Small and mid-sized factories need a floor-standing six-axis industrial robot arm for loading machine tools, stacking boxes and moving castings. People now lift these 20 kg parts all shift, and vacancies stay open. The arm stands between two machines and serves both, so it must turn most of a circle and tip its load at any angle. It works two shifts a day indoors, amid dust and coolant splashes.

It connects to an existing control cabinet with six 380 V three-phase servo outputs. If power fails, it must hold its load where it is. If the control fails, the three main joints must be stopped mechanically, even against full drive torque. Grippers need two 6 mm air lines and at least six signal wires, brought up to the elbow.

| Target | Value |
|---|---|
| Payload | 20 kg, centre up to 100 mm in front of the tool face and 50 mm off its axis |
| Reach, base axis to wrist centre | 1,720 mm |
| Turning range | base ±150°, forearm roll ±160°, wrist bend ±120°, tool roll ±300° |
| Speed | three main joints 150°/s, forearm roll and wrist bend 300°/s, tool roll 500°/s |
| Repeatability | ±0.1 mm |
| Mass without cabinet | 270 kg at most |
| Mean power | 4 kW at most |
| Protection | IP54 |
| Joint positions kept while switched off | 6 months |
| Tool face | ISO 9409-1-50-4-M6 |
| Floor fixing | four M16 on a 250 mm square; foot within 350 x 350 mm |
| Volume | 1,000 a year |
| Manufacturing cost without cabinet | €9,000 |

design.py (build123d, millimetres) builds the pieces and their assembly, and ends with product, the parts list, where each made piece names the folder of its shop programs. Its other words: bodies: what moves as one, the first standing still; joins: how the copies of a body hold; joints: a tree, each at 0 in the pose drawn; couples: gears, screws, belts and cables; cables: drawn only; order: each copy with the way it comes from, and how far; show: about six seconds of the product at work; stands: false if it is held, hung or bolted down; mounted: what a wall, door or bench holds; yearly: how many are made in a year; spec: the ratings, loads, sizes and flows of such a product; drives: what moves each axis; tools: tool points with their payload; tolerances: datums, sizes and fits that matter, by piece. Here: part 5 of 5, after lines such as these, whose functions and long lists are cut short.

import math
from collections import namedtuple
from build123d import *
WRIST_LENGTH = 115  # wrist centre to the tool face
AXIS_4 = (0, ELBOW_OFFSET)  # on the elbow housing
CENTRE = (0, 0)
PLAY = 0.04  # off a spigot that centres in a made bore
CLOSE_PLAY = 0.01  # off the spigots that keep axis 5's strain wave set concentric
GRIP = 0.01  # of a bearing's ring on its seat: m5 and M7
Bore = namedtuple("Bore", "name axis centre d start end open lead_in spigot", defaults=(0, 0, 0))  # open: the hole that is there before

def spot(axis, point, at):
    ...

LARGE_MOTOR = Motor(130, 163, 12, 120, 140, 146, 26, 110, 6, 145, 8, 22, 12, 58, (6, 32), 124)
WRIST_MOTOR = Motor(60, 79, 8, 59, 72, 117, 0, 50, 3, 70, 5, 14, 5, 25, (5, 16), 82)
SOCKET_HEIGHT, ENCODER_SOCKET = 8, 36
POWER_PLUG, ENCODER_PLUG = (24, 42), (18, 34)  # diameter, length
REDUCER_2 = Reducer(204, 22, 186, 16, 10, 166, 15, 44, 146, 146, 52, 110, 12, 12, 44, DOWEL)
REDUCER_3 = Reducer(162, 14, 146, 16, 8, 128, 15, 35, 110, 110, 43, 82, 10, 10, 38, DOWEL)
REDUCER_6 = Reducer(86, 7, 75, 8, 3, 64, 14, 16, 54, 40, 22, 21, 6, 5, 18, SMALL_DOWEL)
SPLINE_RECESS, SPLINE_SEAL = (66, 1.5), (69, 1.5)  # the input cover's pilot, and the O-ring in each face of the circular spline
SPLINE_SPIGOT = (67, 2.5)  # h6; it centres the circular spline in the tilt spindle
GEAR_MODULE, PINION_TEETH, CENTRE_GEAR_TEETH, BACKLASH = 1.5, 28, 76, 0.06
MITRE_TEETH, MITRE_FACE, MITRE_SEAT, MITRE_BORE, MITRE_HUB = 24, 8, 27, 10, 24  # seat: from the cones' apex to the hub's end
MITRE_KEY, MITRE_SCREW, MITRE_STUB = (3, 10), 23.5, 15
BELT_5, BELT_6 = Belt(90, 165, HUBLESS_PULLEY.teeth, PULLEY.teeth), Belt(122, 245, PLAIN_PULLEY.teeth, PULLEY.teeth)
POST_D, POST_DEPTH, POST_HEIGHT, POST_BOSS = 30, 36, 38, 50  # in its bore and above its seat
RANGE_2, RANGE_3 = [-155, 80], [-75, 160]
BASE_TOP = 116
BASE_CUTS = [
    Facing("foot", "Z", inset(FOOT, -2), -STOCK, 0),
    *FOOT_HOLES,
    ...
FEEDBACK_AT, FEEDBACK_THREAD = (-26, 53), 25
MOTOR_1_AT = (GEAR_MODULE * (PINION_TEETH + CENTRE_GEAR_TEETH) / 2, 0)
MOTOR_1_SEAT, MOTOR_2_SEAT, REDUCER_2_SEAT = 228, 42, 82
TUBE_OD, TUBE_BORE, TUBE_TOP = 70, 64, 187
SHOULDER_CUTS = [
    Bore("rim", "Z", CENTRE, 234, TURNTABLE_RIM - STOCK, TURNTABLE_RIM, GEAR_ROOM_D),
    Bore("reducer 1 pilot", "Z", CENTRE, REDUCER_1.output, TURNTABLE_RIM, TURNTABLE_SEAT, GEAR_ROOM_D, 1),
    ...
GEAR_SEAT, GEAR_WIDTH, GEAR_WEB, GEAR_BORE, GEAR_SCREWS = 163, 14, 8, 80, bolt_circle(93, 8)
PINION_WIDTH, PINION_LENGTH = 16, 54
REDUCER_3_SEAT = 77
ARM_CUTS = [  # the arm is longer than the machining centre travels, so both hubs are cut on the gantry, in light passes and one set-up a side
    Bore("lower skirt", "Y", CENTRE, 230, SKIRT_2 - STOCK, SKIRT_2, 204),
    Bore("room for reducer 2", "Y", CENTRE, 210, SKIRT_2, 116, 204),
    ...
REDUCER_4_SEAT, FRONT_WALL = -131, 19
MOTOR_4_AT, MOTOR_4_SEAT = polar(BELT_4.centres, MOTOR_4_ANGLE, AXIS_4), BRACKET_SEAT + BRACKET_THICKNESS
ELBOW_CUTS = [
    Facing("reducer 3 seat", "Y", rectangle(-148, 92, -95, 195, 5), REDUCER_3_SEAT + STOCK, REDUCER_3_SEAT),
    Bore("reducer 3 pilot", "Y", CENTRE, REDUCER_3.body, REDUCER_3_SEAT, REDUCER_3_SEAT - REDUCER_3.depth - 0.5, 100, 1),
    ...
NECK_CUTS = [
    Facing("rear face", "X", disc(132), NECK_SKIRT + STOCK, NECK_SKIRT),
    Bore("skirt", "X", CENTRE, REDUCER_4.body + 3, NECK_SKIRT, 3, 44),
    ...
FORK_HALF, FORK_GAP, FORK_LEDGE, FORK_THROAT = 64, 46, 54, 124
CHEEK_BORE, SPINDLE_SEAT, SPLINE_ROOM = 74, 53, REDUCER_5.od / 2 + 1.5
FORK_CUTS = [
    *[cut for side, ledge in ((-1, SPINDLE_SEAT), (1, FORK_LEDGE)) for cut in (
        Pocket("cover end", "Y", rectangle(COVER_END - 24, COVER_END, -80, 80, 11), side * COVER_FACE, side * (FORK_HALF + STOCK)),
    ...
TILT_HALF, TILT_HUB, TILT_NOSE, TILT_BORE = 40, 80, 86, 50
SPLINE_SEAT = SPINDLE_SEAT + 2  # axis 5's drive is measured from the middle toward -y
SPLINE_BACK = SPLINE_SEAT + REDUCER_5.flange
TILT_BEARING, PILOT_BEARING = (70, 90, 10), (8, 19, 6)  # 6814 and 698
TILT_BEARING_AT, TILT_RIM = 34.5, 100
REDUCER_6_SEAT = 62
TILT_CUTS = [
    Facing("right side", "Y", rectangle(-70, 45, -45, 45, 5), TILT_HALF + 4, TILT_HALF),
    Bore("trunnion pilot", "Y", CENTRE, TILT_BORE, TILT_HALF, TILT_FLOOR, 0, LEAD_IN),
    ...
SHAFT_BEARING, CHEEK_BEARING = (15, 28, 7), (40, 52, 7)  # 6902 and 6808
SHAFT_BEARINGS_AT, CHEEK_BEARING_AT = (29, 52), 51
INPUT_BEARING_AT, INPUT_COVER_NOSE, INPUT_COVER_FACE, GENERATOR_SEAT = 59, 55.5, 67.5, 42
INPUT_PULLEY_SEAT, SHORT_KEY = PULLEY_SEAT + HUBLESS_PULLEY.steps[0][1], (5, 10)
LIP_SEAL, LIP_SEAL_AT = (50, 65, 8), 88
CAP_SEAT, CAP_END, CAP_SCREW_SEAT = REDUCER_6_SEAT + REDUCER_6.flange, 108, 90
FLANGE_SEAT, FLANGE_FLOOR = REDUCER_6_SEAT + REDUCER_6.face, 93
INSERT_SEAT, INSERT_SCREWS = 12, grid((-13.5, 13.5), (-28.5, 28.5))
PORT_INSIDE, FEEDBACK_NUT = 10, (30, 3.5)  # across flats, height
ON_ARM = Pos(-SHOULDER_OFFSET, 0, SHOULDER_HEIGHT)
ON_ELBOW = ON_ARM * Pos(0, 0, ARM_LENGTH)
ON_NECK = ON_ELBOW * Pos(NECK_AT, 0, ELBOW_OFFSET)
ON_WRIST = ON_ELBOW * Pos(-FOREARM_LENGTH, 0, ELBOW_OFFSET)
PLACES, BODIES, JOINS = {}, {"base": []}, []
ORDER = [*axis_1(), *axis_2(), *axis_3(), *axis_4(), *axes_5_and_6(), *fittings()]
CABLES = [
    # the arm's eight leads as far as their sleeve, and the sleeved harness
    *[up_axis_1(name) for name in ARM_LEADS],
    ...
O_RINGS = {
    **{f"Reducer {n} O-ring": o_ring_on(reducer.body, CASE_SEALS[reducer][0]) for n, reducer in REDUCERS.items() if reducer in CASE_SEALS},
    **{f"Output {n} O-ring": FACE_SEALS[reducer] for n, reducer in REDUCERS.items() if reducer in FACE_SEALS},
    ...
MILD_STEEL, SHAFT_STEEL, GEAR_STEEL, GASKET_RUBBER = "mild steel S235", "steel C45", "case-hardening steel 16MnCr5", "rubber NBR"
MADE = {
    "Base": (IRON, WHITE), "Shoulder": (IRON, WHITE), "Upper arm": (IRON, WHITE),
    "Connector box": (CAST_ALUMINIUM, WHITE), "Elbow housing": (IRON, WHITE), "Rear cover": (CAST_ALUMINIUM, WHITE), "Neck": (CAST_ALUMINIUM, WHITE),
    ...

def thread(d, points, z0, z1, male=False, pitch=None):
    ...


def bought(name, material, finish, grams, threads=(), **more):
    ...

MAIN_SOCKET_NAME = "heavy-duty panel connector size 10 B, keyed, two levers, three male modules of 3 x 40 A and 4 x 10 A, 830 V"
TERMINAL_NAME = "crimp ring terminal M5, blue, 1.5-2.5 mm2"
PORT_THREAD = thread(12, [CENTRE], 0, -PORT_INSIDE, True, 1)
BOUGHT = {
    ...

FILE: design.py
    **{name: {"bought": f"ORING {bore:g}x{cord:g}"} for name, (bore, cord) in O_RINGS.items()},
    "Sealing ring": bought("flat sealing ring DIN 7603 10 x 14 x 1, copper, for M10", "copper", "copper", 0.6),
    "Gland gasket": bought("flat gasket for a flange gland 54 x 54, NBR", "rubber", "black rubber", 2),
    "Earth terminal": bought(TERMINAL_NAME, "copper, tinned", "tin", 0.76), "Earth terminal sleeve": bought(TERMINAL_NAME, "pvc", "blue plastic", 0.09),
    **{f"Key {b}x{length}": bought(f"parallel key DIN6885 A {b} x {b} x {length}, steel C45", "steel C45", "bright steel", round(b * b * length / 135, 1))
       for b, length in (LARGE_MOTOR.key, WRIST_MOTOR.key, SHORT_KEY, MITRE_KEY)},
    "Dowel": {"bought": "ISO2338 8x20"}, "Small dowel": {"bought": "ISO2338 5x10"},
    "Pinion washer": bought("shaft end washer 6.6 x 30 x 3", "steel", "blackened steel", 16),
    "Stop buffer": bought("stop buffer sleeve 28 x 40 x 24, polyurethane 90 Shore A", "polyurethane", "#cfcdc8 plastic", 18),
    "Grease plug": bought("screw plug DIN908 M10x1, steel, hexagon socket 5", MILD_STEEL, "zinc steel", 7.3, thread(10, [CENTRE], 0, -8, True, 1)),
    "Outlet plug": bought("taper screw plug DIN906 M10x1, steel, hexagon socket 5", MILD_STEEL, "zinc steel", 4, thread(10, [CENTRE], 0, -8, True, 1)),
    "Harness clip": bought("P-clip 30 mm, band 15 wide, dipped steel, M5", "steel", "zinc steel", 17), "Lead clip": bought("P-clip 18 mm, band 12 wide, dipped steel, M5", "steel", "zinc steel", 8),
    "Battery grommet": bought("slit cable grommet with lip, for a hole of 8 and a lead of 3 mm, NBR", "rubber", "black rubber", 0.7),
    "Elbow grommet": bought("slit two-hole cable grommet with lip, for a slot of 28 x 68 and leads of 9 and 6 mm, with strain relief, NBR", "rubber", "black rubber", 29),
    "Fork grommet": bought("slit two-hole cable grommet 80 x 12 for leads of 9.5 mm, with strain relief, NBR", "rubber", "black rubber", 70),
    "Base grommet": bought("slit thirteen-hole cable entry grommet 102 x 45 x 12, for leads of 3 to 9.5 mm, with strain relief, NBR", "rubber", "black rubber", 56),
    "Gland insert": bought("slit eight-hole sealing insert 35 x 14 for a cable gland, for leads of 5 to 9.5 mm, NBR", "rubber", "black rubber", 10),
    "Saddle clamp": bought("conduit saddle clamp 25 mm, two holes", "steel", "black paint", 11),
    **{f"{height} {kind} plug": bought(f"{height.lower()} angled servo {kind} plug, keyed, {rating}", "zinc", "#1d1d1f paint", grams, thread(size[0] - 4, [CENTRE], 0, SOCKET_HEIGHT, False, 1))
       for height in ("Low", "High") for kind, size, rating, grams in (("power", POWER_PLUG, "6 poles 630 V 30 A", 110), ("encoder", ENCODER_PLUG, "9 poles 60 V 3 A", 55))},
    "Main socket": bought(MAIN_SOCKET_NAME, "aluminium", "#8f8c88 paint", 260, thread(3, INSERT_SCREWS, INSERT_SEAT, INSERT_SEAT - 8)),
    "Main socket insert": bought(MAIN_SOCKET_NAME, "PC", "black plastic", 90),
    "Socket gasket": bought("flat gasket for a panel connector size 10 B, NBR", "rubber", "black rubber", 1),
    "Signal socket": bought("round signal socket, 8 poles, keyed, panel thread M12 x 1, 30 V 2 A", "brass", "black plastic", 18, PORT_THREAD),
    "Air fitting": bought("bulkhead push-in fitting M12 x 1, 6 mm tube, 10 bar", "brass", "nickel", 15, PORT_THREAD),
    "Harness gland": bought("split flange cable gland for a harness of 30 mm, with strain relief clamp, IP65", "aluminium", "#1d1d1f paint", 80),
    "Flat motor plug": bought("flat hybrid servo plug, keyed and latched, 6 poles 630 V 5 A and 6 screened poles 60 V 1 A", "PA6", "black plastic", 10),
    "Feedback socket": bought("round panel connector with O-ring, 24 pins, keyed, screened, panel thread M25 x 1.5, 60 V 5 A", "brass", "black plastic", 70, thread(FEEDBACK_THREAD, [CENTRE], 0, -PORT_INSIDE, True, 1.5)),
    "Feedback nut": bought("lock nut M25 x 1.5, 30 across flats, brass", "brass", "nickel", 8, thread(FEEDBACK_THREAD, [CENTRE], 0, -FEEDBACK_NUT[1], False, 1.5)),
    "Encoder battery": bought("primary lithium battery ER14505 3.6 V 2.6 Ah, sleeved, with two leads and a plug", "steel", "#5a3d8a plastic", 19),
    "Battery clip": bought("snap-in clip for one AA size cell, two screw holes", "PP", "black plastic", 5),
    # The thread lock also seals the tapped holes that run through a wall.
    "Set screw M4x6": {"bought": "ISO4026 M4x6, thread lock"},
    **{name: {"bought": f"ISO4762 {name.split()[-1]}, thread lock"} for name in PLACES if name.startswith("Cap screw")},
    "Cap screw M3x8": {"bought": "ISO4762 M3x8"},  # dry, as they bear on plastics
    "Cap screw M12x45": {"bought": "ISO4762 M12x45, thread lock", "finish": "zinc steel"},
    **{name: {"bought": f"ISO7380 {name.split()[-1]}, thread lock", "finish": "zinc steel"} for name in PLACES if name.startswith("Button screw")},
}


def hinge(name, on, moves, place, axis, travel=None):
    return {"name": name, "type": "hinge", "on": on, "moves": moves, "at": list(place.position), "axis": list(spot(axis, CENTRE, 1)), **({"range": travel} if travel else {})}


def drive(n, motor, rated, peak, speed, **more):
    return {"joint": f"axis {n}", "by": [motor, motor.replace("-", " rotor-")], "rated": rated, "peak": peak, "speed": speed, "brake": True, **more}


def reduction(follows, n, ratio):
    return {"follows": follows, "drive": f"axis {n}", "ratio": ratio, "between": [f"Reducer {n} input-1", f"Reducer {n} output-1"], "unit": True}


def band(axis, centre, at, d, size, ra=1.6, **more):
    return {"at": list(spot(axis, centre, at)), "d": d, "size": size, "ra": ra, **more}


def pilots(cuts, *more, placed=(), close=()):
    """Bored pilots are H7, those too large for the boring head H8, spigots h8; those that set a gear mesh or carry one shaft are also held in position, and those that centre a strain wave set a grade closer."""
    features = [band(cut.axis, cut.centre, (cut.start + cut.end) / 2, cut.spigot or cut.d,
                     "h8" if cut.spigot else ("JS" if "bearing" in cut.name else "H") + ("6" if cut.name in close else "7" if cut.d <= 100 else "8"),
                     **({"position": 0.05} if cut.name in placed else {"position": 0.016} if cut.name in close else {}))
                for cut in cuts if isinstance(cut, Bore) and (cut.name.endswith("pilot") or cut.spigot)]
    return {"general": "ISO 2768-mK", "features": [*features, *more]}


def fits(*seats):
    """Seats (d, z, band) of a turned piece."""
    return {"general": "ISO 2768-mK", "features": [band("Z", CENTRE, z, d, size, 0.8) for d, z, size in seats]}


def pose(seconds, *angles):
    return {"move": {f"axis {n + 1}": angle for n, angle in enumerate(angles)}, "seconds": seconds}


product = {
    "name": "Six-axis industrial robot arm, 20 kg, 1720 mm",
    "yearly": 1000,
    "pieces": {**{name: {"folder": name.lower().replace(" ", "_"), "material": material, "finish": finish} for name, (material, finish) in MADE.items()}, **BOUGHT},
    "bodies": BODIES,
    "joins": JOINS,
    "joints": [  # within these ranges the controller also keeps the arm off the floor and the connector box
        hinge("axis 1", "base", "shoulder", Pos(0, 0, BASE_TOP), "Z", [-170, 170]),
        hinge("axis 2", "shoulder", "upper arm", ON_ARM * Pos(0, REDUCER_2_SEAT + REDUCER_2.top, 0), "Y", RANGE_2),
        hinge("axis 3", "upper arm", "elbow", ON_ELBOW * Pos(0, REDUCER_3_SEAT + REDUCER_3.top, 0), "Y", RANGE_3),
        hinge("axis 4", "elbow", "forearm", ON_NECK, "X", [-180, 180]),
        hinge("axis 5", "forearm", "wrist", ON_WRIST, "Y", [-140, 140]),
        hinge("axis 6", "wrist", "flange", ON_WRIST * Pos(-FLANGE_SEAT, 0, 0), "X", [-360, 360]),
        hinge("centre gear", "shoulder", "centre gear", Pos(0, 0, GEAR_SEAT), "Z"),
        hinge("rotor 1", "shoulder", "rotor 1", Pos(*MOTOR_1_AT, MOTOR_1_SEAT), "Z"),
        hinge("rotor 2", "shoulder", "rotor 2", ON_ARM, "Y"),
        hinge("rotor 3", "elbow", "rotor 3", ON_ELBOW, "Y"),
        hinge("input 4", "elbow", "input 4", ON_ELBOW * Pos(REDUCER_4_SEAT, *AXIS_4), "X"),
        hinge("rotor 4", "elbow", "rotor 4", ON_ELBOW * Pos(MOTOR_4_SEAT, *MOTOR_4_AT), "X"),
        hinge("input 5", "forearm", "input 5", ON_WRIST * Pos(0, -FORK_LEDGE, 0), "Y"),
        hinge("rotor 5", "forearm", "rotor 5", ON_WRIST * Pos(BELT_5.centres, 0, 0), "Y"),
        hinge("input 6", "wrist", "input 6", ON_WRIST * Pos(-REDUCER_6_SEAT, 0, 0), "X"),
        hinge("cross shaft", "wrist", "cross shaft", ON_WRIST * Pos(0, TILT_HALF, 0), "Y"),
        hinge("rotor 6", "forearm", "rotor 6", ON_WRIST * Pos(BELT_6.centres, 0, 0), "Y"),
    ],
    "couples": [
        reduction("centre gear", 1, 42),
        {"follows": "rotor 1", "drive": "centre gear", "ratio": -CENTRE_GEAR_TEETH / PINION_TEETH, "between": ["Pinion-1", "Centre gear-1"]},
        reduction("rotor 2", 2, 121),
        reduction("rotor 3", 3, -121),
        reduction("input 4", 4, -50),
        {"follows": "rotor 4", "drive": "input 4", "between": ["Small pulley-1", "Hollow pulley-1"], "belt": "Belt 4-1"},
        reduction("input 5", 5, -80),
        {"follows": "rotor 5", "drive": "input 5", "between": ["Hubless pulley-1", "Pulley-1"], "belt": "Belt 5-1"},
        reduction("input 6", 6, -50),
        {"follows": "cross shaft", "drive": "input 6", "ratio": 1, "between": ["Mitre gear-1", "Mitre gear-2"]},
        {"follows": "rotor 6", "drive": "cross shaft", "between": ["Plain pulley-1", "Pulley-2"], "belt": "Belt 6-1"},  # rotor 6 also turns once with each turn of axis 5
    ],
    "drives": [  # the smaller of what motor and reducer give; 114, 121, 121, 90, 80 and 50 to 1 in all
        drive(1, "Shoulder motor-1", 1090, 2940, 170), drive(2, "Shoulder motor-2", 1160, 3000, 170), drive(3, "Elbow motor-1", 412, 1030, 170),
        drive(4, "Wrist motor-1", 76, 216, 360), drive(5, "Wrist motor-2", 63, 137, 360), drive(6, "Wrist motor-3", 21, 44, 600, **{"with": "axis 5"}),
    ],
    "tools": [{"on": "Tool flange-1", "at": list((ON_WRIST * Pos(-WRIST_LENGTH, 0, 0)).position), "payload_kg": 20}],  # the load's centre may lie up to 100 mm beyond the flange (with the wrist, 44 N m on axes 4 and 5)
    # Rails, all from the control cabinet:
    #   through the main socket, six 380 V three-phase servo outputs, with 25, 25, 14, 4, 4 and 4 A at peak, and earth;
    #   through the feedback socket, 24 V 3.5 A for the six brakes (7 pins), 5 V 1.2 A for the six encoders (2 pins) and their data (12 pins).
    #   3.6 V 0.3 mA from the battery, through the battery board, keeps the encoders' turn counts while the cabinet is off.
    # Motors 1 and 2: a power lead (phases, earth, brake) and an encoder lead each, from the panel through the lined tube in axis 1 to the lead clip.
    # Motors 3 to 6: in the arm harness, a power and an encoder lead to motor 3, and one hybrid lead each to the plugs of motors 4, 5 and 6.
    # Earth runs from the main socket to its screw in the box, which seats on the base's bare metal, to the panel through the socket's shell, and to each motor's frame.
    # The harness has a braided sleeve, 60% filled, from the shoulder's clip to the gland; three clips and the gland hold it on both sides of axes 2 and 3.
    # It runs up the arm's outer side, with a free loop over each of these axes.
    # The sleeve passes no seal: each lead and tube has its own hole in the base grommet and in the gland's insert.
    # Leads and tubes are rated for 360 degrees of twist a metre. They lie loose over at least 525 mm at axis 1 (325 degrees a metre) and 595 mm at axis 4 (305).
    # The user's signals and two air lines run in the harness from the panel to the user plate.
    # The stop buttons are on the cabinet and its pendant: two channels cut all six servo outputs and the 24 V, and the springs close the brakes.
    "cables": CABLES,
    "order": ORDER,
    "show": [
        pose(1.2, 70, -35, 0, 0, -55, 0), pose(0.6, 70, -48, -2, 0, -40, 0), pose(1.1, 20, 10, 30, 90, -60, 90),
        pose(1.5, -100, -30, 10, 180, 70, -270), pose(0.6, -100, -45, 5, 180, 50, -270), pose(1.4, 0, 0, 0, 0, 0, 0),
    ],

    "tolerances": {
        "Base": pilots(BASE_CUTS), "Shoulder": pilots(SHOULDER_CUTS, placed=("reducer 1 pilot", "motor 1 pilot")), "Upper arm": pilots(ARM_CUTS), "Elbow housing": pilots(ELBOW_CUTS),
        "Neck": pilots(NECK_CUTS), "Fork": pilots(FORK_CUTS, placed=("axis 5 pilot",), close=("axis 5 pilot",)),
        "Tilt body": pilots(TILT_CUTS, {"at": [0, TILT_HALF, 37], "place": 0.05}, {"at": [-REDUCER_6_SEAT, 0, 37], "place": 0.05}, placed=("trunnion pilot", "reducer 6 pilot"),
                            close=("tilt bearing pilot", "reducer 5 pilot")),
        "Trunnion": fits((CHEEK_BEARING[0] + GRIP, CHEEK_BEARING_AT + 3, "js5"), (TILT_BORE - CLOSE_PLAY, 32, "h7"), *[(SHAFT_BEARING[1] - GRIP, at + 3, "JS7") for at in SHAFT_BEARINGS_AT]),
        "Cross shaft": fits((SHAFT_BEARING[0] + GRIP, TILT_HALF, "js5"), (MITRE_BORE, 14, "h7"), (WRIST_MOTOR.shaft, 78, "h7")),
        "Input shaft": fits((SHAFT_BEARING[0] + GRIP, INPUT_BEARING_AT + 3, "js5"), (PILOT_BEARING[0] + GRIP, 27, "js5"), (WRIST_MOTOR.shaft, 79, "h7")),
        "Input cover": fits((SHAFT_BEARING[1] - GRIP, INPUT_BEARING_AT + 3, "JS7"), (SPLINE_RECESS[0] - CLOSE_PLAY, SPLINE_BACK - 0.5, "h7")),
        "Tilt spindle": fits((TILT_BEARING[0] + GRIP, TILT_BEARING_AT + 5, "js5"), (CHEEK_BORE - CLOSE_PLAY, FORK_GAP + 1, "js5"), (SPLINE_SPIGOT[0], SPLINE_SEAT - 1.5, "H5")),
        "Bearing carrier": fits((CHEEK_BEARING[1], CHEEK_BEARING_AT + 3, "H7"), (CHEEK_BORE - CLOSE_PLAY, FORK_LEDGE - 1, "h7")),
        "Seal cap": fits((REDUCER_6.body, CAP_SEAT + 5, "H7"), (LIP_SEAL[1], LIP_SEAL_AT + 4, "H8")),
        "Tool flange": fits((31.5, WRIST_LENGTH - 4, "H7"), (63, WRIST_LENGTH - 4, "h8"), (LIP_SEAL[0], LIP_SEAL_AT + 2, "h8"), (REDUCER_6.output, FLANGE_SEAT - 1, "H7")),
        "Cable tube": fits((TUBE_OD - PLAY, 50, "h8")), "Stop post": fits((POST_D - PLAY / 2, -POST_DEPTH / 2, "h7")),
        "Centre gear": fits((GEAR_BORE, 3, "H6")), "Pinion": fits((LARGE_MOTOR.shaft, PINION_WIDTH, "H6")),
    },
    "stands": False,
    "mounted": ["Base-1"],
    "spec": {"grams": 249000, "volts": 380, "watts": 4000, "ip": 54, "mates": [["Tool flange-1", "PCD 50"], ["Base-1", "holes 250"]]},
}
